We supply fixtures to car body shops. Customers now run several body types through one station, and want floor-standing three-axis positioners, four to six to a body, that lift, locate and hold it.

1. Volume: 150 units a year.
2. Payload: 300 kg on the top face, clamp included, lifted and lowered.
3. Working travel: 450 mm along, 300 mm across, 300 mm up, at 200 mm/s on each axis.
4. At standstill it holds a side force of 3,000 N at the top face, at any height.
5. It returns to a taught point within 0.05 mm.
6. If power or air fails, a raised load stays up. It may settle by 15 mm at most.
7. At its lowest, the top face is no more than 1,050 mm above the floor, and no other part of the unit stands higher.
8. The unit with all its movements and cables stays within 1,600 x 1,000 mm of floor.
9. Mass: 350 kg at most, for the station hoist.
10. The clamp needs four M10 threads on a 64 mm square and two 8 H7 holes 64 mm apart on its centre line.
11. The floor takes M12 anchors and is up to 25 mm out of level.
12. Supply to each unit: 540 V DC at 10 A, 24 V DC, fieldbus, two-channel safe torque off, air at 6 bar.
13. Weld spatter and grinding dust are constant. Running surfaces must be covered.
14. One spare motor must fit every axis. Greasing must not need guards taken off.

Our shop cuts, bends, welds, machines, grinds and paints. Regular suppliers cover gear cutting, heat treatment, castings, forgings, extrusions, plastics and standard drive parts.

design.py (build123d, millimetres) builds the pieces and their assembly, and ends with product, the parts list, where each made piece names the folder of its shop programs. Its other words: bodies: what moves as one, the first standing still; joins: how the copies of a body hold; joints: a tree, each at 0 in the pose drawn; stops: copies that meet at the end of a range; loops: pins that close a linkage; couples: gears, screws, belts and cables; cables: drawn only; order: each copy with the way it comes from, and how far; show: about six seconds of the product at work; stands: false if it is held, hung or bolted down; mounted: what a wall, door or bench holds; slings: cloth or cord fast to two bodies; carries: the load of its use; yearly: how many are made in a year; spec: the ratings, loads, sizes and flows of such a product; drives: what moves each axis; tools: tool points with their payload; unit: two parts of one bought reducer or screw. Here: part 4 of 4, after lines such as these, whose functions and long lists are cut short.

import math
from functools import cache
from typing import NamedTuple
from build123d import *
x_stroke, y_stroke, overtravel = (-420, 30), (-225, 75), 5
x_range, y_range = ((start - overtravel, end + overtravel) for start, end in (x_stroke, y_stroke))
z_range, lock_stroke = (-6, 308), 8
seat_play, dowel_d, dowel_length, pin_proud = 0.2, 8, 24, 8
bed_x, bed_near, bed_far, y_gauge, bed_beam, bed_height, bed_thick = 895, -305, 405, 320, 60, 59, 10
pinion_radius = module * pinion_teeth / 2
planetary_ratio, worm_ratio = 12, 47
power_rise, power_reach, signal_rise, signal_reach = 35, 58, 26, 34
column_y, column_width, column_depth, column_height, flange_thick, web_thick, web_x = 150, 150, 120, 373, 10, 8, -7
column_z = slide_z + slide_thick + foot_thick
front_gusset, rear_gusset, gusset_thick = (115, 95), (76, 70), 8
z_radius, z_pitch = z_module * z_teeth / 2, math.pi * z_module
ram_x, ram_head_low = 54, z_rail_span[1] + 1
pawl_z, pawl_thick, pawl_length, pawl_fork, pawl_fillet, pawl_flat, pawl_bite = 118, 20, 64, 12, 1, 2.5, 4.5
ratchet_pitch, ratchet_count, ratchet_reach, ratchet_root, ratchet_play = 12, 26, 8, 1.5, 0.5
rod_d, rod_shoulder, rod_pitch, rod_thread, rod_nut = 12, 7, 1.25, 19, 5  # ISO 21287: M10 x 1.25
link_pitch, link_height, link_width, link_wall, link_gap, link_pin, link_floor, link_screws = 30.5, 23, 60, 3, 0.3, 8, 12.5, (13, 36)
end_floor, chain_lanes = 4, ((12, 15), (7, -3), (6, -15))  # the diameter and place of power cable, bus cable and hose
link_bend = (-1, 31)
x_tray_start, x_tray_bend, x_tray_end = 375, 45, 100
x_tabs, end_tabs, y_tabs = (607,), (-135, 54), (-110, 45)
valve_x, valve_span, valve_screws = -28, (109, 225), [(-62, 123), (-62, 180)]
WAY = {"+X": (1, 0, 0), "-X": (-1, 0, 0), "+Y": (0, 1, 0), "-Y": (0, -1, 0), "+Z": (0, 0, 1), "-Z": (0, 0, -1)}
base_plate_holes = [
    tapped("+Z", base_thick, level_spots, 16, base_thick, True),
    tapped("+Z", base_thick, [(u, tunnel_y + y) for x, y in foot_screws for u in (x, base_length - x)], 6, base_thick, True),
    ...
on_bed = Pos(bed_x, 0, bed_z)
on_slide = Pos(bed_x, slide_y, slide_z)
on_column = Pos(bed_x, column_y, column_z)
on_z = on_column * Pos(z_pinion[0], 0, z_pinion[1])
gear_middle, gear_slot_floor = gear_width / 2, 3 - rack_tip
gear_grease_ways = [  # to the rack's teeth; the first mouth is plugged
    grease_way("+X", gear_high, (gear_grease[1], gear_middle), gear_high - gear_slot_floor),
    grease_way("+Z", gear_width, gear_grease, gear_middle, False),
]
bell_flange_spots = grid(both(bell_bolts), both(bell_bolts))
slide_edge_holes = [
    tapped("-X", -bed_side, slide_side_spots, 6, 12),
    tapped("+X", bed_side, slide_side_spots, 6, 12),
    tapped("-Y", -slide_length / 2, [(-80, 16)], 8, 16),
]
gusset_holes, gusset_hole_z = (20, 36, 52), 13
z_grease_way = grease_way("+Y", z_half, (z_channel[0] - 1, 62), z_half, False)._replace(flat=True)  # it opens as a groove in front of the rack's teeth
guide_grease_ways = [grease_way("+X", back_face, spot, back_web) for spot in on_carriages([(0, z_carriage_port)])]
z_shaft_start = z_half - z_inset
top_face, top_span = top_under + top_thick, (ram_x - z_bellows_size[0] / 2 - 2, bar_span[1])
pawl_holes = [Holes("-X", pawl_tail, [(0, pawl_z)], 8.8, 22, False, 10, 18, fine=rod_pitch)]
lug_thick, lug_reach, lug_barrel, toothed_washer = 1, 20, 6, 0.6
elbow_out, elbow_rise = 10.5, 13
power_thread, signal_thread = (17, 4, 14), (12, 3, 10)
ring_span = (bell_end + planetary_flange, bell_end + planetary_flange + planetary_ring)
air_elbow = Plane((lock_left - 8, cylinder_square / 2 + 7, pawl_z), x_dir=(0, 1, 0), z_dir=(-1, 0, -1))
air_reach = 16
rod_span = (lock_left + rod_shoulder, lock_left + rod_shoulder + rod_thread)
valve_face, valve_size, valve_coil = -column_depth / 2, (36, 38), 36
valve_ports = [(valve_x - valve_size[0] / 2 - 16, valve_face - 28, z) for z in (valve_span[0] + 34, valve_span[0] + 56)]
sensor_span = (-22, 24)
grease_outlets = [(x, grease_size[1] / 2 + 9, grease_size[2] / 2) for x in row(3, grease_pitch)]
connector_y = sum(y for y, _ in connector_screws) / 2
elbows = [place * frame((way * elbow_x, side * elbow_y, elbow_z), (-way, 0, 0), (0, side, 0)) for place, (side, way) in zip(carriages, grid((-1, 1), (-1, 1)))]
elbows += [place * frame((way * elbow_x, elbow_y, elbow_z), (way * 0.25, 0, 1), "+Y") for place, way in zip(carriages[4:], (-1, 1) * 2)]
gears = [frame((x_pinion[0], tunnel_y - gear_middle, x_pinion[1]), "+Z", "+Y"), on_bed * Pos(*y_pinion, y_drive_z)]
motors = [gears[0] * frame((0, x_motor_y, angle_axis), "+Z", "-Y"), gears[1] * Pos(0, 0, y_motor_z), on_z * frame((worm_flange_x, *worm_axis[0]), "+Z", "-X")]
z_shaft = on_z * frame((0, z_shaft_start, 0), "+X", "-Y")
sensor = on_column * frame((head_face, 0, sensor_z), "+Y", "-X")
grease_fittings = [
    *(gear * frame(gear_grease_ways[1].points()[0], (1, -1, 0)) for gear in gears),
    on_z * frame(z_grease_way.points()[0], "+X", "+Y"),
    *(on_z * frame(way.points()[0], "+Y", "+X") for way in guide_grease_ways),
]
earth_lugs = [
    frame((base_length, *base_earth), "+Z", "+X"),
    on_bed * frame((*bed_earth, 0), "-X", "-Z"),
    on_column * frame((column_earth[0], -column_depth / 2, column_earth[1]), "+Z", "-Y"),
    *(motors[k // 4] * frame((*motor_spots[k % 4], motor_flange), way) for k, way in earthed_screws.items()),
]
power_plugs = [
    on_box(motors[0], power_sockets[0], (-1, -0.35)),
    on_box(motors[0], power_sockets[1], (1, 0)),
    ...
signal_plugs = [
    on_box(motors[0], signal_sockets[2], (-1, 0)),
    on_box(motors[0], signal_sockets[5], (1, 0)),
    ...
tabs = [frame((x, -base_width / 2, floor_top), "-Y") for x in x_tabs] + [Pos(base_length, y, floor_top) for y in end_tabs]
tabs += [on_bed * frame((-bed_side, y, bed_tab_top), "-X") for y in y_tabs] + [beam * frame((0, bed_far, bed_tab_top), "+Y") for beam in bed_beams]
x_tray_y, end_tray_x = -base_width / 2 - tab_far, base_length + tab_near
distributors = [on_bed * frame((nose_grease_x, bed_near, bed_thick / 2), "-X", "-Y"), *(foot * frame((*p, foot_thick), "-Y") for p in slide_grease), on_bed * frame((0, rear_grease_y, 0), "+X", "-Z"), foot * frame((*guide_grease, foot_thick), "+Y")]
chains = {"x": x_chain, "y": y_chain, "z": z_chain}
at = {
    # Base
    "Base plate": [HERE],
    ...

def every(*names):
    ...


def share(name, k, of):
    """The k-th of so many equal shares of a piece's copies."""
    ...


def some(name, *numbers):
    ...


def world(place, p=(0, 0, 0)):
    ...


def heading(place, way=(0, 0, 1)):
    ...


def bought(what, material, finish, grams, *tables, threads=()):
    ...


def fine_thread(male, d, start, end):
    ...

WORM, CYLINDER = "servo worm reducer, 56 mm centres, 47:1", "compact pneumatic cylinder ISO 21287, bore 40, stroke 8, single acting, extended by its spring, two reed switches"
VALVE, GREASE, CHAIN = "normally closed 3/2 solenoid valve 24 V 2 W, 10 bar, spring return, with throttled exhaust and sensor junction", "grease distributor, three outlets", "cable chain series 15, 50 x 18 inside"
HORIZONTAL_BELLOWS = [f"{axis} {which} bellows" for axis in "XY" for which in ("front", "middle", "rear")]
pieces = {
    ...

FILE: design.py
    "Power plug": bought("keyed angled hybrid plug M17, 630 V 20 A", "zinc", "nickel", 110, threads=[fine_thread(False, *power_thread)]),
    "Signal plug": bought("keyed angled plug M12, 24 V 4 A", "PA6", "black plastic", 14, threads=[fine_thread(False, *signal_thread)]),
    "Socket cap": bought("terminating cap M17", "zinc", "nickel", 30, threads=[fine_thread(False, *power_thread)]),
    "Signal cap": bought("blanking cap M12", "brass", "nickel", 5, threads=[fine_thread(False, *signal_thread)]),
    "Supply connector": bought("supply connector: 540 V DC 10 A, 24 V 4 A, bus and air, IP65", "aluminium", "grey paint", 260),
    "Cylinder barrel": bought(CYLINDER, "aluminium", "aluminium", 290),
    "Piston": bought(CYLINDER, "steel", "steel", 110, threads=[{"male": True, "d": 10, "pitch": rod_pitch, "from": [rod_span[0], 0, pawl_z], "to": [rod_span[1], 0, pawl_z]}]),
    "Reed switch": bought(CYLINDER, "PA6", "black plastic", 1),
    "Valve": bought(VALVE, "aluminium", "#b4b8bc paint", 290),
    "Valve coil": bought(VALVE, "PA6", "black plastic", 110),
    "Top sensor": bought("diffuse photoelectric sensor M12, 24 V 20 mA, 100 mm", "brass", "nickel", 25, threads=[fine_thread(True, 12, *sensor_span)]),
    "Grease distributor": bought(GREASE, "steel", "zinc steel", 240),
    "Nipple cap": bought(GREASE, "PP", "yellow plastic", 1),
    **{f"{axis} chain link": bought(CHAIN, "PA6-GF30", "black plastic", 13) for axis in "XYZ"},
    **{name: bought(CHAIN, "PA6-GF30", "black plastic", 13) for name in ("Chain anchor", "Chain driver")},
    "Strain relief": bought(CHAIN, "TPU", "black plastic", 4),
    "Earth lug": bought("ring terminal M5, 6 mm2", "copper", "nickel", 2),
    "Toothed washer": bought("toothed lock washer DIN 6798 A 5.3", "steel", "zinc steel", 0.3),
    "X tray": bought("wire cable tray 50 x 50 with one bend", "steel", "zinc steel", 1160),
    "Y tray": bought("wire cable tray 50 x 36, 365 long", "steel", "zinc steel", 310),
    "Rear tray": bought("wire cable tray 50 x 36, 375 long", "steel", "zinc steel", 325),
    "Tray clamp": bought("wire tray clamp plate", "steel", "zinc steel", 6),
}
pieces["Base plate"]["threads"] = base_plate_holes[0].threads()
pieces["Pawl"]["threads"] = pawl_holes[0].threads()
pieces["Slide plate"]["threads"] = slide_edge_holes[2].threads()


def motor_parts(k):
    fixed = ("Motor housing", "Motor stator", "Motor front bearing", "Motor rear bearing", "Motor brake", "Motor encoder", "Motor inverter", "Power socket", "Signal socket")
    return [copy for name in fixed for copy in share(name, k, 3)]


signal_caps = [some("Signal cap", 1, 2, 3, 4), some("Signal cap", 5, 6, 7), some("Signal cap", 8, 9, 10)]


def motor_set(k):
    return motor_parts(k) + [copy for name in ("Motor screw", "Motor shield", "Shield screw") for copy in share(name, k, 3)] + signal_caps[k]


def gear_set(k):
    names = ("Gear housing", "Eccentric sleeve", "Sleeve clamp screw", "Pinion outer ring", "Coupling housing", "Sight plug", "Flange clamp screw", "Riser", "Reducer screw", "Grease plug")
    return [copy for name in names for copy in share(name, k, 2)] + some("Grease fitting", k + 1)


def pinion_set(k):
    return [copy for name in ("Pinion shaft", "Pinion inner ring", "Pinion key", "Coupling", "Coupling screw") for copy in share(name, k, 2)]


def guide_set(k):
    return [copy for name in ("Carriage", "Carriage cap", "Grease elbow") for copy in share(name, k, 2)]


def grease_set(k):
    return share("Grease distributor", k, len(distributors)) + share("Nipple cap", k, len(distributors))


base_tabs = len(x_tabs + end_tabs)
column_parts = ("Column foot", "Column flange", "Column web", "Column shelf", "Front gusset", "Rear gusset", "Head plate", "Head rib", "Column lug")
worm_parts = ("Worm housing", "Worm cover", "Wheel bearing", "Worm bearing")
bodies = {
    "base": [],
    "bed": [
        *every("Bed plate", "Bed beam", "Bed nose", "Nose block", "Nose buffer", "Nose screw", "X carriage screw", "X riser screw", "Y rack bar", "Y rack", "Y rack screw", "Y bar screw"),
        *every("Hood", "Hood screw", "X chain bracket", "Y chain plate", "Bed sheet screw", "Chain guard", "Guard screw", "Y rail", "Y rail screw", "Y tray", "Rear tray"),
        *every("X middle bellows", "Y front bellows", "Y rear bellows", "X reducer flange", "X reducer ring gear", "X reducer angle head"),
        *guide_set(0), *gear_set(0), *motor_set(0), *grease_set(0), *grease_set(3), *some("Distributor screw", 1, 2, 7, 8), *share("Bellows end plate", 1, 2), *share("End plate screw", 1, 2),
        *every("X riser", "X gearbox screw", "Stay screw", "Y stop screw"), *share("Squaring pin", 0, 2), "Stop block-3", "Buffer-3", *some("Power plug", 1, 2), *some("Signal plug", 1, 2),
        "Chain driver-1", "Chain anchor-2", *every("Chain end screw")[4:12], *some("Strain relief", 2, 3), *some("Earth lug", 2, 4), *some("Toothed washer", 2, 4), "Earth screw-2",
        *every("Tray tab")[base_tabs:], *every("Tab screw")[2 * base_tabs :], *every("Tray clamp")[base_tabs:], *every("Tray clamp screw")[base_tabs:],
    ],
    "slide": [
        *every("Slide plate", "Y carriage screw", "Y riser screw", "Gearbox dowel", "Reference screw", "Reference nut", *column_parts, "Foot washer", "Foot screw", "Head washer", "Head screw"),
        *every("Y chain bracket", "Z chain bracket", "Slide sheet screw", "Valve", "Valve coil", "Valve screw", "Top sensor", "Sensor nut", "Y middle bellows", "Z bellows"),
        *every("Y reducer flange", "Y reducer ring gear", "Y reducer adapter", *worm_parts, "Worm reducer screw", "Socket cap"),
        *every("Z housing", "Z outer ring", "Z bearing cover", "Z cover screw", "Z spacer", "Z adapter", "Z adapter screw", "Z carriage", "Z carriage cap", "Z back plate", "Z carriage screw", "Back plate screw"),
        *every("Lock housing", "Lock housing screw", "Lock cover", "Lock cover screw", "Small cover screw", "Cylinder barrel", "Reed switch", "Cylinder screw"),
        *guide_set(1), *gear_set(1), *motor_set(1), *motor_set(2), *grease_set(1), *grease_set(2), *grease_set(4), *some("Distributor screw", 3, 4, 5, 6, 9, 10),
        *every("Lug screw", "Dowel", "Foot dowel", "Carriage dowel", "Top buffer"), *share("Squaring pin", 1, 2), *some("Grease fitting", 3, 4, 5), "Strain relief-4", *some("Earth lug", 3, 5), *some("Toothed washer", 3, 5), "Earth screw-3",
        *some("Buffer", 4, 5), *some("Power plug", 3, 4, 5), *every("Signal plug")[2:], "Chain driver-2", "Chain anchor-3", *every("Chain end screw")[12:20],
    ],
    "lift": [
        *every("Z rack", "Z rail", "Z rail screw", "Rail dowel", "Ram head", "Ram head screw", "Top dowel", "Top plate", "Top plate screw", "Z stop", "Z stop screw"),
        *every("Z bellows frame", "Frame screw", "Chain bar", "Chain carrier", "Carrier screw"), "Chain driver-3", *every("Chain end screw")[20:],
    ],
    "pawl": every("Pawl", "Piston", "Rod nut"),
    "x pinion": pinion_set(0) + every("X reducer carrier"),
    "x sun": every("X reducer sun"),
    "x rotor": ["Motor rotor-1", "X reducer input-1", "Collar screw-1"],
    "y pinion": pinion_set(1) + every("Y reducer carrier"),
    "y rotor": ["Motor rotor-2", "Y reducer sun-1", "Collar screw-2"],
    "z pinion": every("Z pinion shaft", "Z inner ring", "Z key", "Worm wheel", "Shaft cap", "Shaft cap screw"),
    "z rotor": ["Motor rotor-3", "Worm-1", "Collar screw-3"],
    **{f"{axis} link {k + 1}": [copy] for axis in chains for k, copy in enumerate(every(f"{axis.upper()} chain link"))},
}


def turning(name, on, place, along=0.0):
    return {"name": name, "type": "hinge", "on": on, "moves": name, "at": world(place, (0, 0, along)), "axis": heading(place)}


chain_bodies = {"x": ("base", "bed"), "y": ("bed", "slide"), "z": ("slide", "lift")}
joints = [
    {"name": "x", "type": "slide", "on": "base", "moves": "bed", "at": world(on_bed), "axis": [1, 0, 0], "range": x_range},
    {"name": "y", "type": "slide", "on": "bed", "moves": "slide", "at": world(on_slide), "axis": [0, 1, 0], "range": y_range},
    {"name": "z", "type": "slide", "on": "slide", "moves": "lift", "at": world(on_z, (ram_x, 0, 0)), "axis": [0, 0, 1], "range": z_range},
    {"name": "lock", "type": "slide", "on": "slide", "moves": "pawl", "at": world(on_z, (0, 0, pawl_z)), "axis": [1, 0, 0], "range": [0, lock_stroke]},
    turning("x pinion", "bed", gears[0], gear_middle),
    turning("x sun", "bed", gears[0], ring_span[1]),
    turning("x rotor", "bed", motors[0], 60),
    turning("y pinion", "slide", gears[1], gear_middle),
    turning("y rotor", "slide", motors[1], 60),
    turning("z pinion", "slide", z_shaft, z_shaft_start),
    turning("z rotor", "slide", motors[2], 60),
]
loops = []
for axis, chain in chains.items():
    pin_axis, places = heading(chain.place, (0, -1, 0)), chain.places()
    for k, bend in enumerate(chain.bends(), 1):
        on = f"{axis} link {k - 1}" if k > 1 else chain_bodies[axis][0]
        joints.append({"name": f"{axis} pin {k}", "type": "hinge", "on": on, "moves": f"{axis} link {k}", "at": world(places[k]), "axis": pin_axis, "range": [round(limit - bend, 2) for limit in link_bend], "limp": True})
    loops.append({"between": [f"{axis} link {chain.links}", chain_bodies[axis][1]], "at": world(places[-1]), "axis": pin_axis})

# MIG fillet welds, 5 mm on the frames and 3 mm on sheet; their beads are not drawn
welds = [(beam, "Base plate-1") for beam in every("Base beam")] + list(zip(every("Tunnel bracket"), every("Bracket foot")))
welds += [(copy, "Bed plate-1") for copy in every("Bed beam", "Bed nose", "Nose block")]
welds += [(copy, "Column foot-1") for copy in every("Column flange", "Column web", "Front gusset", "Rear gusset")]
welds += [(copy, flange) for flange in every("Column flange") for copy in every("Column web", "Column shelf", "Head plate")]
welds += [(copy, "Column flange-1") for copy in every("Front gusset")] + [(copy, "Column flange-2") for copy in every("Rear gusset")] + [(rib, "Head plate-1") for rib in every("Head rib")]
welds += [*zip(every("Column lug"), every("Column flange")), ("Chain bar-1", "Top plate-1")]
presses = [(copy, f"Pinion shaft-{k + 1}") for k in range(2) for copy in share("Pinion inner ring", k, 2) + share("Pinion key", k, 2)]
presses += [(copy, "Z pinion shaft-1") for copy in every("Z inner ring", "Z key")]
presses += [(copy, holder) for name, holder in (("Dowel", "Z housing-1"), ("Foot dowel", "Slide plate-1"), ("Gearbox dowel", "Slide plate-1"), ("Carriage dowel", "Z back plate-1"), ("Rail dowel", "Z rack-1")) for copy in every(name)]
presses += zip(every("Squaring pin", "Top dowel"), (*every("Bed beam"), "Slide plate-1", "Slide plate-1", "Z rack-1", "Ram head-1"))
# With its three clamp screws slack, each eccentric sleeve turns to set the backlash; it is listed as set
clamps = [(f"{outer}-{k}", f"{inner}-{k}") for k in (1, 2) for outer, inner in (("Gear housing", "Eccentric sleeve"), ("Eccentric sleeve", "Coupling housing"), ("Coupling", "Pinion shaft"))]
clamps += [("Coupling-1", "X reducer carrier-1"), ("Coupling-2", "Y reducer carrier-1")] + list(zip(("X reducer input-1", "Y reducer sun-1", "Worm-1"), every("Motor rotor")))
bonds = [("Z bellows-1", "Lock housing-1"), ("Z bellows-1", "Z bellows frame-1")]  # the bellows hold by glued-on hook-and-loop tape, and peel off for service
for k in range(4):
    caps, plates = share("Carriage cap", k, 4), share("Bellows end plate", k, 4)
    for name, ends in zip(HORIZONTAL_BELLOWS[3 * (k // 2) :], ((plates[0], caps[0]), caps[1:3], (caps[3], plates[1]))):
        bonds += [(f"{name}-{k % 2 + 1}", end) for end in ends]


def put(copies, way=(0, 0, 1), travel=100):
    return {"put": [copies] if isinstance(copies, str) else list(copies), "from": WAY.get(way, way) if isinstance(way, str) else way, "travel": travel}


def group(name, *steps):
    return {"group": name, "steps": list(steps)}


def laid_in(copies, how):
    return [{"put": [copy], "in_place": how} for copy in copies]


def earth_steps(n, way, travel):
    return [put(f"{name}-{n}", way, travel) for name in ("Earth lug", "Toothed washer", "Earth screw") if n <= len(at[name])]


def motor_steps(k):
    back, front, side = heading(motors[k]), heading(motors[k], (0, -1, 0)), heading(motors[k], (1, 0, 0))
    screws = share("Shield screw", k, 3)
    return [
        put(motor_parts(k) + [f"Motor rotor-{k + 1}"], back, 60),
        *earth_steps(k + 4, back, 200),
        put(share("Motor screw", k, 3), back, 200),
        put(f"Collar screw-{k + 1}", side, 55),
        put(f"Motor shield-{k + 1}", front, 60),
        put(screws[:2], [-v for v in side], 12),
        put(screws[2:], side, 12),
        put(signal_caps[k], front, 15),
    ]


def drive_steps(k, reducer, *mounts):
    up, down, side, front = (heading(gears[k], WAY[way]) for way in ("+Z", "-Z", "+X", "-Y"))
    one = lambda name: share(name, k, 2)
    rings = list(zip(one("Pinion inner ring"), one("Pinion outer ring")))
    return [
        group(f"pinion {k + 1}", put(one("Pinion shaft")), put(rings[0], down, 20), put(rings[1], up, 70), put(one("Pinion key"), side, 10)),
        group(
            f"reducer {k + 1}",
            put(reducer),
            put(one("Coupling"), down, 30),
            put(one("Coupling screw")[1], front, 30),
            put(one("Coupling housing"), down, 60),
            put(one("Sight plug"), heading(gears[k], WAY["-X"]), 15),
            *({"put": [screw], "path": [heading(gears[k], (0, 0, 21)), heading(gears[k], (2 * x, 2 * y, 0))]} for screw, (x, y) in zip(one("Reducer screw"), bell_flange_spots)),
        ),
        group(
            f"drive {k + 1}",
            put(one("Gear housing")),
            put(one("Grease plug"), side, 15),
            put(f"Grease fitting-{k + 1}", up, 15),
            put(one("Eccentric sleeve"), up, 70),
            put(one("Sleeve clamp screw"), side, 50),
            put(f"@pinion {k + 1}", up, 80),
            put(f"@reducer {k + 1}", up, 60),
            put([*one("Flange clamp screw"), one("Coupling screw")[0]], front, 50),
            *mounts,
            *motor_steps(k),
        ),
    ]


def carriage_steps(k, way):
    """The carriages slide on from the rail's end, the further one first."""
    return [put([f"Carriage-{n + 1}", *share("Carriage cap", n, 8), f"Grease elbow-{n + 1}"], way, 650) for n in range(4 * k, 4 * k + 4)]


def chain_steps(axis, ways):
    n = "XYZ".index(axis)
    ends, screws = (f"Chain anchor-{n + 1}", f"Chain driver-{n + 1}"), [share("Chain end screw", 2 * n + k, 6) for k in range(2)]
    steps = [step for end, pair, way in zip(ends, screws, ways) for step in (put(end, way, 30), put(pair, way, 30))]
    steps += [put(copy, way, 30) for copy, way in zip(every("Strain relief")[2 * n :], ways)]
    return steps + laid_in(every(f"{axis} chain link"), "threaded")  # the chain comes snapped together and snaps on its end links


def tab_steps(first, last, way):
    return [put(every("Tray tab")[first:last], way, 20), put(every("Tab screw")[2 * first : 2 * last], way, 20)]


x_mounts = [put("Riser-1", "+X", 30), put(every("Stay screw"), "+Y", 50), put("X riser-1"), put(every("X gearbox screw"))]
order = [
    put("Base plate-1"),
    put(every("Base beam")),
    put(every("Levelling washer")),
    put(every("Levelling nut")),
    put(every("Levelling screw")),
    put("Transport screw-1", "-Y", 40),
    group("x rack", put("X rack bar-1"), put("X rack-1"), put(every("X rack screw"), "-Z", 30)),
    put("@x rack"),
    put(every("X bar screw")),
    put(some("Stop block", 1, 2)),
    put(every("Stop block screw")),
    put("Buffer-1", "+X", 20),
    put("Buffer-2", "-X", 20),
    *[step for k in (1, 2) for step in (group(f"bracket {k}", put(f"Bracket foot-{k}"), put(f"Tunnel bracket-{k}")), put(f"@bracket {k}"))],
    put(every("Bracket foot screw")),
    put("Front strip-1"),
    put(share("Strip screw", 0, 2)),
    put(every("X rail")),
    put(every("X rail screw")),
    *carriage_steps(0, "+X"),
    put(some("Bellows end plate", 1, 3), "-X", 20),
    put(some("End plate screw", 1, 3), "-X", 20),
    put(some("Bellows end plate", 2, 4), "+X", 20),
    put(some("End plate screw", 2, 4), "+X", 20),
    put(every(*HORIZONTAL_BELLOWS[:3])),
    *drive_steps(0, every("X reducer flange", "X reducer ring gear", "X reducer carrier", "X reducer angle head", "X reducer sun", "X reducer input"), *x_mounts),
    group("y rack", put("Y rack bar-1"), put("Y rack-1", "+X", 30), put(every("Y rack screw"), "-X", 30)),
    group(
        "bed",
        put("Bed plate-1"),
        put(every("Bed beam")),
        put("Nose block-1", "-Z", 30),
        put("Bed nose-1", "-Y", 30),
        put(share("Squaring pin", 0, 2), "-Z", 30),
        put("@drive 1", "-Z", 100),
        put(every("X riser screw")),
        put("@y rack"),
        put(every("Y bar screw")),
        *earth_steps(2, "-Z", 15),
        put(grease_set(3), "-Z", 30),
        put(some("Distributor screw", 7, 8), "-Z", 40),
    ),
    put("@bed", travel=200),
    put(every("X carriage screw")),
    put("Rear strip-1", "-X", 1250),
    put(share("Strip screw", 1, 2)),
    put("Stop block-3"),
    put(every("Y stop screw")),
    put("Buffer-3", "-Y", 20),
    put("Nose buffer-1"),
    put("Nose screw-1", "-Y", 30),
    put(every("Y rail")),
    put(every("Y rail screw")),
    *carriage_steps(1, "+Y"),
    put(some("Bellows end plate", 5, 7), "-Y", 20),
    put(some("End plate screw", 5, 7), "-Y", 20),
    put(some("Bellows end plate", 6, 8), "+Y", 20),
    put(some("End plate screw", 6, 8), "+Y", 20),
    put(every(*HORIZONTAL_BELLOWS[3:])),
    *drive_steps(1, every("Y reducer flange", "Y reducer ring gear", "Y reducer carrier", "Y reducer adapter", "Y reducer sun")),
    {"put": ["@drive 2"], "path": [[30, 0, 0], [0, 0, 150]]},
    put("Riser-2", travel=25),
    group("slide", put("Slide plate-1"), put(share("Squaring pin", 1, 2), "-Z", 30)),
    {"put": ["@slide"], "path": [[0, 0, pin_proud], [0, 80, 0], [0, 0, 100]]},
    put(every("Y carriage screw")),
    put(every("Y riser screw")),
    put(every("Gearbox dowel")),
    put("Hood-1", "-Y", 730),  # once the Y backlash is set: it covers the sleeve's clamp screws
    put(share("Hood screw", 0, 2)),
    put(share("Hood screw", 2, 4), "-X", 20),
    put(share("Hood screw", 3, 4), "+X", 20),
    put("Reference nut-1", "-Y", 20),
    put("Reference screw-1", "-Y", 40),
    group(
        "column",
        put("Column foot-1"),
        put("Column web-1"),
        put(every("Column flange")),
        put("Column shelf-1", "-X"),
        put(every("Column lug"), travel=30),
        put(every("Front gusset", "Rear gusset")),
        put("Head plate-1", "-X", 30),
        put(every("Head rib"), "-X", 30),
        put(some("Buffer", 4, 5), "+Z", 20),
        put("Sensor nut-2", "+X", 20),
        put("Top sensor-1", "-X", 50),
        put("Sensor nut-1", "-X", 40),
        put(every("Valve", "Valve coil"), "-Y", 30),
        put(every("Valve screw"), "-Y", 30),
        *earth_steps(3, "-Y", 15),
    ),
    {"put": ["@column"], "path": [[0, 0, 2], [0, 450, 0]]},
    put(every("Foot dowel"), travel=30),
    put(every("Foot washer"), travel=30),
    put(every("Foot screw"), travel=40),
    group("z pinion", put("Z pinion shaft-1"), put(["Z inner ring-1", "Z outer ring-1"], "+Y", 30), put(["Z inner ring-2", "Z outer ring-2"], "-Y", 160), put("Z key-1", "+X", 15)),
    group(
        "z guide",
        put("Z rack-1"),
        put("Z rail-1", "+X", 30),
        put(every("Z rail screw"), "+X", 50),
        put(every("Rail dowel"), "+X", 50),
        *(put([f"Z carriage-{k + 1}", *share("Z carriage cap", k, 2)], travel=330) for k in range(2)),
        put("Ram head-1", "+X", 30),
        put(every("Ram head screw"), "+X", 50),
        put(every("Top dowel"), travel=20),
        put("Z back plate-1", "+X", 40),
        put(every("Z carriage screw"), "+X", 40),
        put(every("Carriage dowel"), "+X", 40),
        put(some("Grease fitting", 4, 5), "+X", 15),
        put("Z stop-1", "-Z", 20),
        put(every("Z stop screw"), "-Z", 50),
    ),
    group(
        "z gearbox",
        put("Z housing-1"),
        put(every("Top buffer"), "-Z", 20),
        put("Z bearing cover-1", "+Y", 20),
        put(every("Z cover screw"), "+Y", 30),
        put("@z pinion", "-Y", 120),
        put("Z spacer-1", "-Y", 160),
        put("Z adapter-1", "-Y", 130),
        put(every("Z adapter screw"), "-Y", 60),
        put("@z guide", "+X", 80),
        put(every("Back plate screw"), "+X", 70),
        put(some("Dowel", 3, 4), "+X", 60),
        put("Grease fitting-3", "+Y", 15),
    ),
    put("@z gearbox", travel=400),
    put(every("Head washer"), "-X", 20),
    put(every("Head screw"), "-X", 40),
    put(every("Lug screw"), "-Z", 50),
    put(some("Dowel", 1, 2), "-X", 30),
    put(every(*worm_parts, "Worm wheel", "Worm"), "-Y", 100),
    put(every("Worm reducer screw"), "-Y", 110),
    put("Shaft cap-1", "-Y", 20),
    put("Shaft cap screw-1", "-Y", 40),
    *motor_steps(2),
    put("Lock housing-1", travel=180),
    put(every("Lock housing screw")),
    put("Lock cover-1", "-Y", 15),
    put(every("Lock cover screw", "Small cover screw"), "-Y", 20),
    group("cylinder", put(every("Cylinder barrel", "Piston", "Reed switch")), put("Rod nut-1", "+X", 30), put("Pawl-1", "+X", 30)),
    put("@cylinder", "-X", 90),
    put(every("Cylinder screw"), "-X", 60),
    put("Z bellows-1"),
    group("top", put("Top plate-1"), put("Chain bar-1", "-Z", 20), put("Z bellows frame-1", "-Z", 20), put(every("Frame screw"), "-Z", 20)),
    put("@top", travel=170),
    put(every("Top plate screw"), travel=40),
    put("Chain carrier-1", "+X", 60),

    put(every("Carrier screw"), "+X", 20),
    put("Z chain bracket-1", "+X", 40),
    put(share("Slide sheet screw", 1, 2), "-Y", 20),
    put("Y chain plate-1", "+X", 30),
    put(every("Bed sheet screw")[2:], "+X", 20),
    put("Y chain bracket-1", "+X", 30),
    put(share("Slide sheet screw", 0, 2), "+X", 20),
    put("Chain guard-1", "+X", 30),
    put(every("Guard screw"), travel=20),
    put("X chain plate-1", "-Y", 30),
    put(every("X chain plate screw"), "-Y", 20),
    put("X chain bracket-1", "-X", 30),
    put(every("Bed sheet screw")[:2], "-X", 20),
    *tab_steps(0, 1, "-Y"),
    *tab_steps(1, 3, "+X"),
    *tab_steps(3, 5, "-X"),
    *tab_steps(5, 7, "+Y"),
    {"put": ["X tray-1"], "path": [[0, 0, 2], [150, -150, 0]]},
    {"put": ["Y tray-1"], "path": [[0, 0, 2], [0, 600, 0]]},
    put("Rear tray-1"),
    *({"put": [copy], "path": [[0, 0, 10], heading(tab, (-6, 0, 0)), [0, 0, 50]]} for copy, tab in zip(every("Tray clamp"), tabs)),
    *(put(copy, travel=60) for copy in every("Tray clamp screw")),
    put("Supply connector-1", "+X", 30),
    put(every("Connector screw"), "+X", 25),
    *earth_steps(1, "+X", 15),
    put(grease_set(0), "-Y", 30),
    put(some("Distributor screw", 1, 2), "-Y", 40),
    *(put(grease_set(k), travel=30) for k in (1, 2, 4)),
    put(some("Distributor screw", 3, 4, 5, 6, 9, 10), travel=40),
    *chain_steps("X", ("+Z", "-Z")),
    *chain_steps("Y", ("+Z", "-Z")),
    *chain_steps("Z", ("-X", "+X")),
    put(some("Power plug", 1, 2) + some("Signal plug", 1, 2), travel=20),
    put(some("Power plug", 3, 4, 5) + every("Signal plug")[2:] + every("Socket cap"), "-Y", 20),
]


def on(body, *points):
    return [(body, list(p)) for p in points]


def threaded_through(axis, lane):
    chain, (fixed, moving) = chains[axis], chain_bodies[axis]
    places, middle = chain.places(), link_pitch / 2
    stops = [(f"{axis} link {k}", place, middle) for k, place in enumerate(places[1:-1], 1)]
    stops = [(fixed, places[0], middle - 8), (fixed, places[0], middle + 8), *stops, (moving, places[-1], middle - 8), (moving, places[-1], middle + 8)]
    return [(body, world(place, (x, chain_lanes[lane][1], 0))) for body, place, x in stops]


def leaving(body, place, rise, reach):
    """A plug's mouth, and a point a little in front of it."""
    return on(body, world(place, (reach, 0, rise)), world(place, (reach + 14, 0, rise)))


def power(k):
    return leaving("bed" if k < 2 else "slide", power_plugs[k], power_rise, power_reach)


def signal(k):
    return leaving("bed" if k < 2 else "slide", signal_plugs[k], signal_rise, signal_reach)


def elbow(k):
    return leaving("bed" if k < 4 else "slide", elbows[k], elbow_out - 0.5, elbow_rise)[::-1]


def fitting(k):
    return leaving("slide" if k else "bed", grease_fittings[k], elbow_out - 0.5, elbow_rise)[::-1]


def lug(body, k):
    return on(body, *(world(earth_lugs[k], (lug_reach + x, 0, lug_barrel / 2)) for x in (0, 8)))


def outlet(k, n):
    x, y, z = grease_outlets[n]
    return on("bed" if k in (0, 3) else "slide", world(distributors[k], (x, y, z)), world(distributors[k], (x, y + 6, z)))


def gusset_hole(side, y_side, n):
    x, y = bed_x + side * (column_width - gusset_thick) / 2, column_y + y_side * (column_depth / 2 + gusset_holes[n])
    return on("slide", *((x + step, y, column_z + gusset_hole_z) for step in (-8, 8)))


def in_x_tray(offset, z):
    """From the connector round the corner of the base; the offset is toward the base."""
    radius, corner = x_tray_bend - offset, (end_tray_x - x_tray_bend, x_tray_y + x_tray_bend)
    bend = [(corner[0] + radius * math.cos(a), corner[1] - radius * math.sin(a), z) for a in (0, math.pi / 4, math.pi / 2)]
    return on("base", (end_tray_x - offset, 80, z), (end_tray_x - offset, -120, z), *bend, *((x, x_tray_y + offset, z) for x in (1000, 700, 400)))


def cable(d, finish, *runs):
    stops = [stop for run in runs for stop in run]
    points = [Vector(*p) for _, p in stops]
    legs = [(b - a).normalized() / (b - a).length for a, b in zip(points, points[1:])]
    ways = [(a + b).normalized() for a, b in zip([legs[0], *legs], [*legs, legs[-1]])]
    return {"d": d, "finish": finish, "through": [[body, p, [round(v, 3) for v in way]] for (body, p), way in zip(stops, ways)]}


ORANGE, VIOLET, BLUE, WHITE, LEAD = "#f26a16 rubber", "#6d4a9e rubber", "#1d8fe0 plastic", "#eeeeea plastic", "black rubber"
EARTH = "#9cb820 plastic"
junction = world(on_column, (valve_x, valve_face - 25, valve_span[1]))
to_junction = lambda shift: on("slide", (765, 76 + shift, 536), (823, 60 + shift, 540), (junction[0] - 8, junction[1] + shift, junction[2] + 26), (junction[0] - 6, junction[1] + shift, junction[2]))

# Supply, all from the station's supply and control module through the supply connector:
#   DC link 540 V, fused there at 10 A; 24 V, fused at 4 A, for inverter logic, brakes and sensors; two channels of safe torque off; protective earth: the orange hybrid cable, X to Y to Z motor.
#   Base, bed and column each have an earth screw on a bare spot, with a lead to the connector, the X motor and the Y motor.
#   Each motor's own inverter drives its windings (6 A peak), releases its brake (24 V, 0.5 A) and reads its encoder; the bus is the violet cable, X to Y to Z, and a second one links Y and Z.
#   The Z inverter's I/O socket switches the lock valve (24 V, 2 W) and reads the two reed switches and the top sensor, through the junction on the valve.
#   Air, 6 bar: the blue hose to the valve, and from it to the rod's end of the lock cylinder, where it holds the pawl back. If power, air or a hose fails, the spring throws the pawl in,
#   and the ram can sink 12 at most; the throttled exhaust lets the brake stop it first. Z lifts a little to free the pawl.
#   The station's stop button and the gates of its fence ramp the axes down, close the brakes and open both channels of safe torque off.
# The white tubes take grease from the capped nipples to the ten carriages and the three racks; each of the two hidden distributors has a spare outlet.
cables = [
    cable(
        12, ORANGE,
        on("base", (1268, connector_y - 30, 22), (1268, 80, 22), (1266, -60, 24), (1252, -160, 58), (1250, -240, 82), (1232, -305, 66), (1185, -330, 38), (1100, -342, 21), (1060, -343, 20), (800, -343, 20), (420, -342, 20), (380, -343, 19), (354, -351, 17)),
        threaded_through("x", 0),
        on("bed", (650, -356, 207), (696, -340, 186), (690, -300, 172), (648, -240, 168), (631, -150, 168), (626, -60, 171)),
        power(0)[::-1],
    ),
    cable(
        12, ORANGE,
        power(1),
        on("bed", (525, 236, 174), (460, 230, 170), (390, 236, 165), (385, 305, 165), (490, 415, 165), (600, 448, 168), *((x, 451, 169) for x in (700, 740, 900, 1050, 1080)), (1145, 435, 164), (1175, 370, 155), (1175, 200, 147), (1175, 20, 146)),
        threaded_through("y", 0),
        on("slide", (1173, 28, 343), (1148, 64, 330), (1090, 72, 318), (1030, 58, 326), (985, 42, 352), (945, 33, 366), (880, 30, 366), (820, 24, 365), (707, -10, 388), (645, -45, 436), (637, -72, 482), (660, -102, 513), (720, -128, 521)),
        power(2)[::-1],
    ),
    cable(
        12, ORANGE,
        power(3),
        on("slide", (1045, -132, 506), (1112, -108, 464), (1135, -58, 420), (1098, -12, 390), (1034, 5, 383), (980, 25, 381), (880, 31, 380), (765, 10, 378), (675, -42, 412), (618, -90, 476)),
        power(4)[::-1],
    ),
    cable(
        7, VIOLET,
        on("base", (1248, connector_y - 28, 16)),
        in_x_tray(3, 18.5),
        threaded_through("x", 1),
        on("bed", (640, -338, 208), (678, -322, 194), (668, -280, 184), (640, -210, 183), (634, -120, 183), (630, -20, 178)),
        signal(0)[::-1],
    ),
    cable(
        7, VIOLET,
        signal(1),
        on("bed", (606, 240, 176), (560, 280, 184), (502, 305, 193), (506, 400, 200), (565, 456, 205), (625, 438, 196), (675, 436, 175), *((x, 439, 168) for x in (725, 750, 900, 1050, 1080)), (1132, 424, 162), (1157, 365, 153), (1157, 200, 146), (1157, 20, 146)),
        threaded_through("y", 1),
        on("slide", (1155, 24, 343), (1133, 52, 326), (1085, 58, 306), (1030, 46, 314), (1006, 15, 356), (1016, -50, 402), (1000, -106, 444), (955, -126, 444)),
        signal(2)[::-1],
    ),
    cable(
        7, VIOLET,
        signal(3),
        on("slide", (960, -126, 470), (1008, -104, 460), (1026, -48, 410), (990, 14, 358), (950, 27, 338), (873, 27, 331), (778, -5, 352), (699, -50, 417), (655, -92, 510), (630, -128, 600), (622, -124, 650), (632, -104, 666)),
        signal(4)[::-1],
    ),
    cable(
        7, VIOLET,
        signal(6),
        on("slide", (962, -130, 484), (1016, -108, 472), (1035, -48, 416), (996, 21, 364), (950, 36, 338), (873, 36, 331), (772, 2, 350), (690, -46, 415), (645, -90, 510), (616, -130, 600), (598, -126, 650), (606, -105, 667)),
        signal(7)[::-1],
    ),
    cable(
        6, BLUE,
        on("base", (1244, connector_y - 28, 32)),
        in_x_tray(12, 18),
        threaded_through("x", 2),
        on("bed", (635, -326, 208), (668, -308, 192), (680, -260, 172), (680, -150, 167), (680, 30, 167), (680, 215, 167), (684, 340, 166), (694, 412, 166), *((x, 430, 166) for x in (735, 760, 900, 1050, 1080)), (1124, 414, 160), (1146, 360, 152), (1146, 200, 146), (1146, 20, 146)),
        threaded_through("y", 2),
        on("slide", (1144, 18, 343), (1126, 42, 332), (1080, 46, 324), (1020, 38, 334), (966, 29, 348), (874, 27, 350), (770, 28, 338), (723, 40, 368), (747, 56, 400), (800, 62, 406), world(on_column, valve_ports[0])),
    ),
    cable(6, BLUE, on("slide", world(on_column, valve_ports[1]), (812, 62, 432), (802, 62, 476), (772, 68, 510), (760, 108, 538), (756, 140, 620), (770, 150, 700), (776, 153, 745), (786, 174, 778), *(world(on_z * air_elbow.location, (0, 0, air_reach + out)) for out in (12, 0)))),
    cable(5, LEAD, signal(5), on("slide", (672, -108, 668), (688, -124, 652), (712, -112, 600), (760, -42, 570), (835, 34, 552), (junction[0] + 6, junction[1], junction[2] + 28), (junction[0] + 6, junction[1], junction[2]))),
    cable(3, LEAD, on("slide", world(at["Reed switch"][1], (0, 2.5, 0)), (764, 125, 822), (738, 114, 802), (706, 102, 750), (702, 104, 690), (730, 118, 565)), to_junction(-6)),
    cable(3, LEAD, on("slide", world(at["Reed switch"][0], (0, 2.5, 0)), (760, 125, 805), (735, 112, 780), (728, 108, 700), (738, 112, 570)), to_junction(0)),
    cable(4, LEAD, on("slide", world(sensor, (0, 0, sensor_span[1] + 8)), (764, 150, 588), (748, 146, 568), (748, 120, 545)), to_junction(6)),
    cable(5, WHITE, outlet(1, 2), gusset_hole(-1, -1, 2), on("slide", (852, 26, 280), (856, -4, 292), (828, -38, 300), (760, -50, 296), (714, -50, 272)), elbow(4)),
    cable(5, WHITE, outlet(1, 1), gusset_hole(-1, -1, 1), gusset_hole(1, -1, 1), on("slide", (994, 38, 286), (1000, 0, 308), (1008, -44, 288)), elbow(6)),
    cable(5, WHITE, outlet(1, 0), gusset_hole(-1, -1, 0), on("slide", (900, 64, 285), (945, 25, 280), (952, -25, 273), (950, -58, 250), (950, -56, 222), (951, -38, 206)), fitting(1)),
    cable(5, WHITE, outlet(2, 0), gusset_hole(-1, 1, 2), on("slide", (852, 274, 280), (840, 298, 285), (764, 300, 286), (714, 300, 264)), elbow(5)),
    cable(5, WHITE, outlet(2, 1), gusset_hole(-1, 1, 1), gusset_hole(1, 1, 1), on("slide", (1000, 266, 282), (1015, 298, 270)), elbow(7)),
    cable(5, WHITE, outlet(2, 2), gusset_hole(-1, 1, 0), on("slide", (900, 230, 280), (938, 226, 330), (944, 224, 600), (946, 220, 720), (940, 216, 748)), fitting(2)),
    cable(5, WHITE, outlet(4, 1), on("slide", (1014, 190, 290), (1006, 194, 340), (1005, 196, 600), (1005, 196, 698)), fitting(3)),
    cable(5, WHITE, outlet(4, 0), on("slide", (1014, 176, 292), (1012, 198, 360), (1011, 204, 600), (1006, 202, 760), (1005, 196, 818)), fitting(4)),
    cable(5, WHITE, outlet(0, 2), on("bed", (972, -324, 88), (925, -331, 96), (770, -336, 120), (692, -326, 140), (678, -288, 134), (702, -266, 112), (738, -258, 105), (744, -238, 103)), elbow(0)),
    cable(5, WHITE, outlet(0, 1), on("bed", (988, -328, 82), (925, -338, 92), (770, -342, 116), (686, -333, 137), (676, -290, 143), (696, -240, 134), (697, -130, 130), (702, -92, 119), (714, -60, 107), (740, -37, 104), (770, -32, 106)), fitting(0)),
    cable(5, WHITE, outlet(0, 0), on("bed", (1024, -300, 86), (1030, -268, 98), (1046, -236, 103)), elbow(1)),
    cable(5, WHITE, outlet(3, 0), on("bed", (866, 300, 110), (810, 250, 105), (760, 231, 103)), elbow(2)),
    cable(5, WHITE, outlet(3, 2), on("bed", (924, 300, 110), (980, 250, 105), (1030, 231, 103)), elbow(3)),
    cable(4, EARTH, lug("base", 0), on("base", (1226, 228, 54), (1238, 206, 54), (1244, 194, 38), (1244, connector_y + 18, 36))),
    cable(4, EARTH, lug("bed", 3), on("bed", (716, 40, 101), (740, 42, 113), (790, 56, 115), (840, 60, 118)), lug("bed", 1)[::-1]),
    cable(4, EARTH, lug("slide", 4), on("slide", (972, 9, 388), (970, 26, 412), (956, 66, 428), (946, 84, 422)), lug("slide", 2)[::-1]),
]

# One cycle: from the far corner to the pick-up point, lift the body, lock and free the ram, set the body down, and run back.
far_corner, pick_up, lift_height, legs_of_move = (x_stroke[1], y_stroke[1]), (x_stroke[0], y_stroke[0]), (ratchet_count - 1) * ratchet_pitch, 10
closing_pins = {"x": (6, 19), "y": (7, 15), "z": (3, 20)}


def travel(start, end, seconds):
    steps = []
    for k in range(1, legs_of_move + 1):
        move = {axis: start[axis] + (end[axis] - start[axis]) * k / legs_of_move for axis in end}
        for axis, value in list(move.items()):
            bends = zip(chains[axis].bends(value), chains[axis].bends())
            move |= {f"{axis} pin {n}": round(b - a, 3) for n, (b, a) in enumerate(bends, 1) if n not in closing_pins[axis]}
        steps.append({"move": move, "seconds": seconds / legs_of_move, "steady": True})
    return steps


home, far, away = (dict(zip("xy", spot)) for spot in ((0, 0), far_corner, pick_up))
show = [
    *travel(home, far, 0.5),
    *travel(far, away, 2.25),
    *travel({"z": 0}, {"z": lift_height}, 1.5),
    {"move": {"lock": lock_stroke}, "seconds": 0.25},
    {"move": {"lock": 0}, "seconds": 0.25},
    *travel({"z": lift_height}, {"z": 0}, 1.5),
    *travel(away, home, 2.1),
]

product = {
    "name": "Three-axis rack-and-pinion body positioner",
    "yearly": 150,
    "pieces": pieces,
    "bodies": bodies,
    "joins": [[*pair, how] for how, pairs in (("weld", welds), ("press", presses), ("clamp", clamps), ("glue", bonds)) for pair in pairs],
    "joints": joints,
    "loops": loops,
    "stops": [
        {"joint": "x", "at": x_range[0], "between": ["Gear housing-1", "Buffer-1"]},
        {"joint": "x", "at": x_range[1], "between": ["Gear housing-1", "Buffer-2"]},
        {"joint": "y", "at": y_range[0], "between": ["Gear housing-2", "Nose buffer-1"]},
        {"joint": "y", "at": y_range[1], "between": ["Gear housing-2", "Buffer-3"]},
        {"joint": "z", "at": z_range[0], "between": ["Z stop-1", "Buffer-4"]},
        {"joint": "z", "at": z_range[1], "between": ["Z stop-1", "Top buffer-1"]},
        {"joint": "lock", "at": 0, "between": ["Piston-1", "Cylinder barrel-1"]},
        {"joint": "lock", "at": lock_stroke, "between": ["Piston-1", "Cylinder barrel-1"]},
    ],
    "couples": [
        {"follows": "x pinion", "drive": "x", "ratio": math.degrees(1 / pinion_radius), "between": ["Pinion shaft-1", "X rack-1"]},
        {"follows": "x sun", "drive": "x pinion", "ratio": planetary_ratio, "between": ["X reducer sun-1", "X reducer carrier-1"], "unit": True},
        {"follows": "x rotor", "drive": "x sun", "ratio": -1, "between": ["X reducer input-1", "X reducer sun-1"], "unit": True},
        {"follows": "y pinion", "drive": "y", "ratio": math.degrees(1 / pinion_radius), "between": ["Pinion shaft-2", "Y rack-1"]},
        {"follows": "y rotor", "drive": "y pinion", "ratio": planetary_ratio, "between": ["Y reducer sun-1", "Y reducer carrier-1"], "unit": True},
        {"follows": "z pinion", "drive": "z", "ratio": math.degrees(1 / z_radius), "between": ["Z pinion shaft-1", "Z rack-1"]},
        {"follows": "z rotor", "drive": "z pinion", "ratio": worm_ratio, "between": ["Worm-1", "Worm wheel-1"], "unit": True},
    ],
    "drives": [
        {"joint": "x", "by": ["Motor stator-1", "Motor rotor-1"], "rated": 2000, "peak": 3500, "speed": 200, "brake": True},  # the inverter keeps to 28 and 49 Nm on a radius of 14 mm; the brake puts up to 72 Nm on the coupling
        {"joint": "y", "by": ["Motor stator-2", "Motor rotor-2"], "rated": 2000, "peak": 3500, "speed": 200, "brake": True},
        {"joint": "z", "by": ["Motor stator-3", "Motor rotor-3"], "rated": 3150, "peak": 9000, "speed": 200, "brake": True},  # 2.6 Nm x 47 x 0.78 on a radius of 30 mm
        {"joint": "lock", "by": ["Cylinder barrel-1", "Piston-1"], "rated": 620, "peak": 620, "speed": 50},  # 6 bar on the piston's ring, less the spring; it only draws the unloaded pawl back
    ],
    "tools": [{"on": "Top plate-1", "at": world(on_z, (ram_x, 0, top_face)), "payload_kg": 300}],
    "slings": [[copy, *chain_bodies[name[0].lower()]] for name in (*HORIZONTAL_BELLOWS, "Z bellows") if "middle" not in name for copy in every(name)],
    "cables": cables,
    "order": order,
    "show": show,
    "carries": [{"on": ["Top plate-1"], "newtons": 3000}],
    "stands": False,
    "mounted": ["Base plate-1"],
    "spec": {
        "grams": 280000,
        "volts": 540,
        "watts": 2500,
        "flows": [{"of": "grease", "bar": 2, "in": world(fitting_place, (0, 0, -3)), "out": world(place, way.points(way.depth - 1)[0]), "bore": 2} for fitting_place, place, way in zip(grease_fittings, (*gears, on_z, on_z, on_z), (gear_grease_ways[0], gear_grease_ways[0], z_grease_way, *guide_grease_ways))],
        "loads": [{"on": "Top plate-1", "newtons": 3000, "way": WAY[way]} for way in ("-Z", "-X", "+Y")],
    },
}
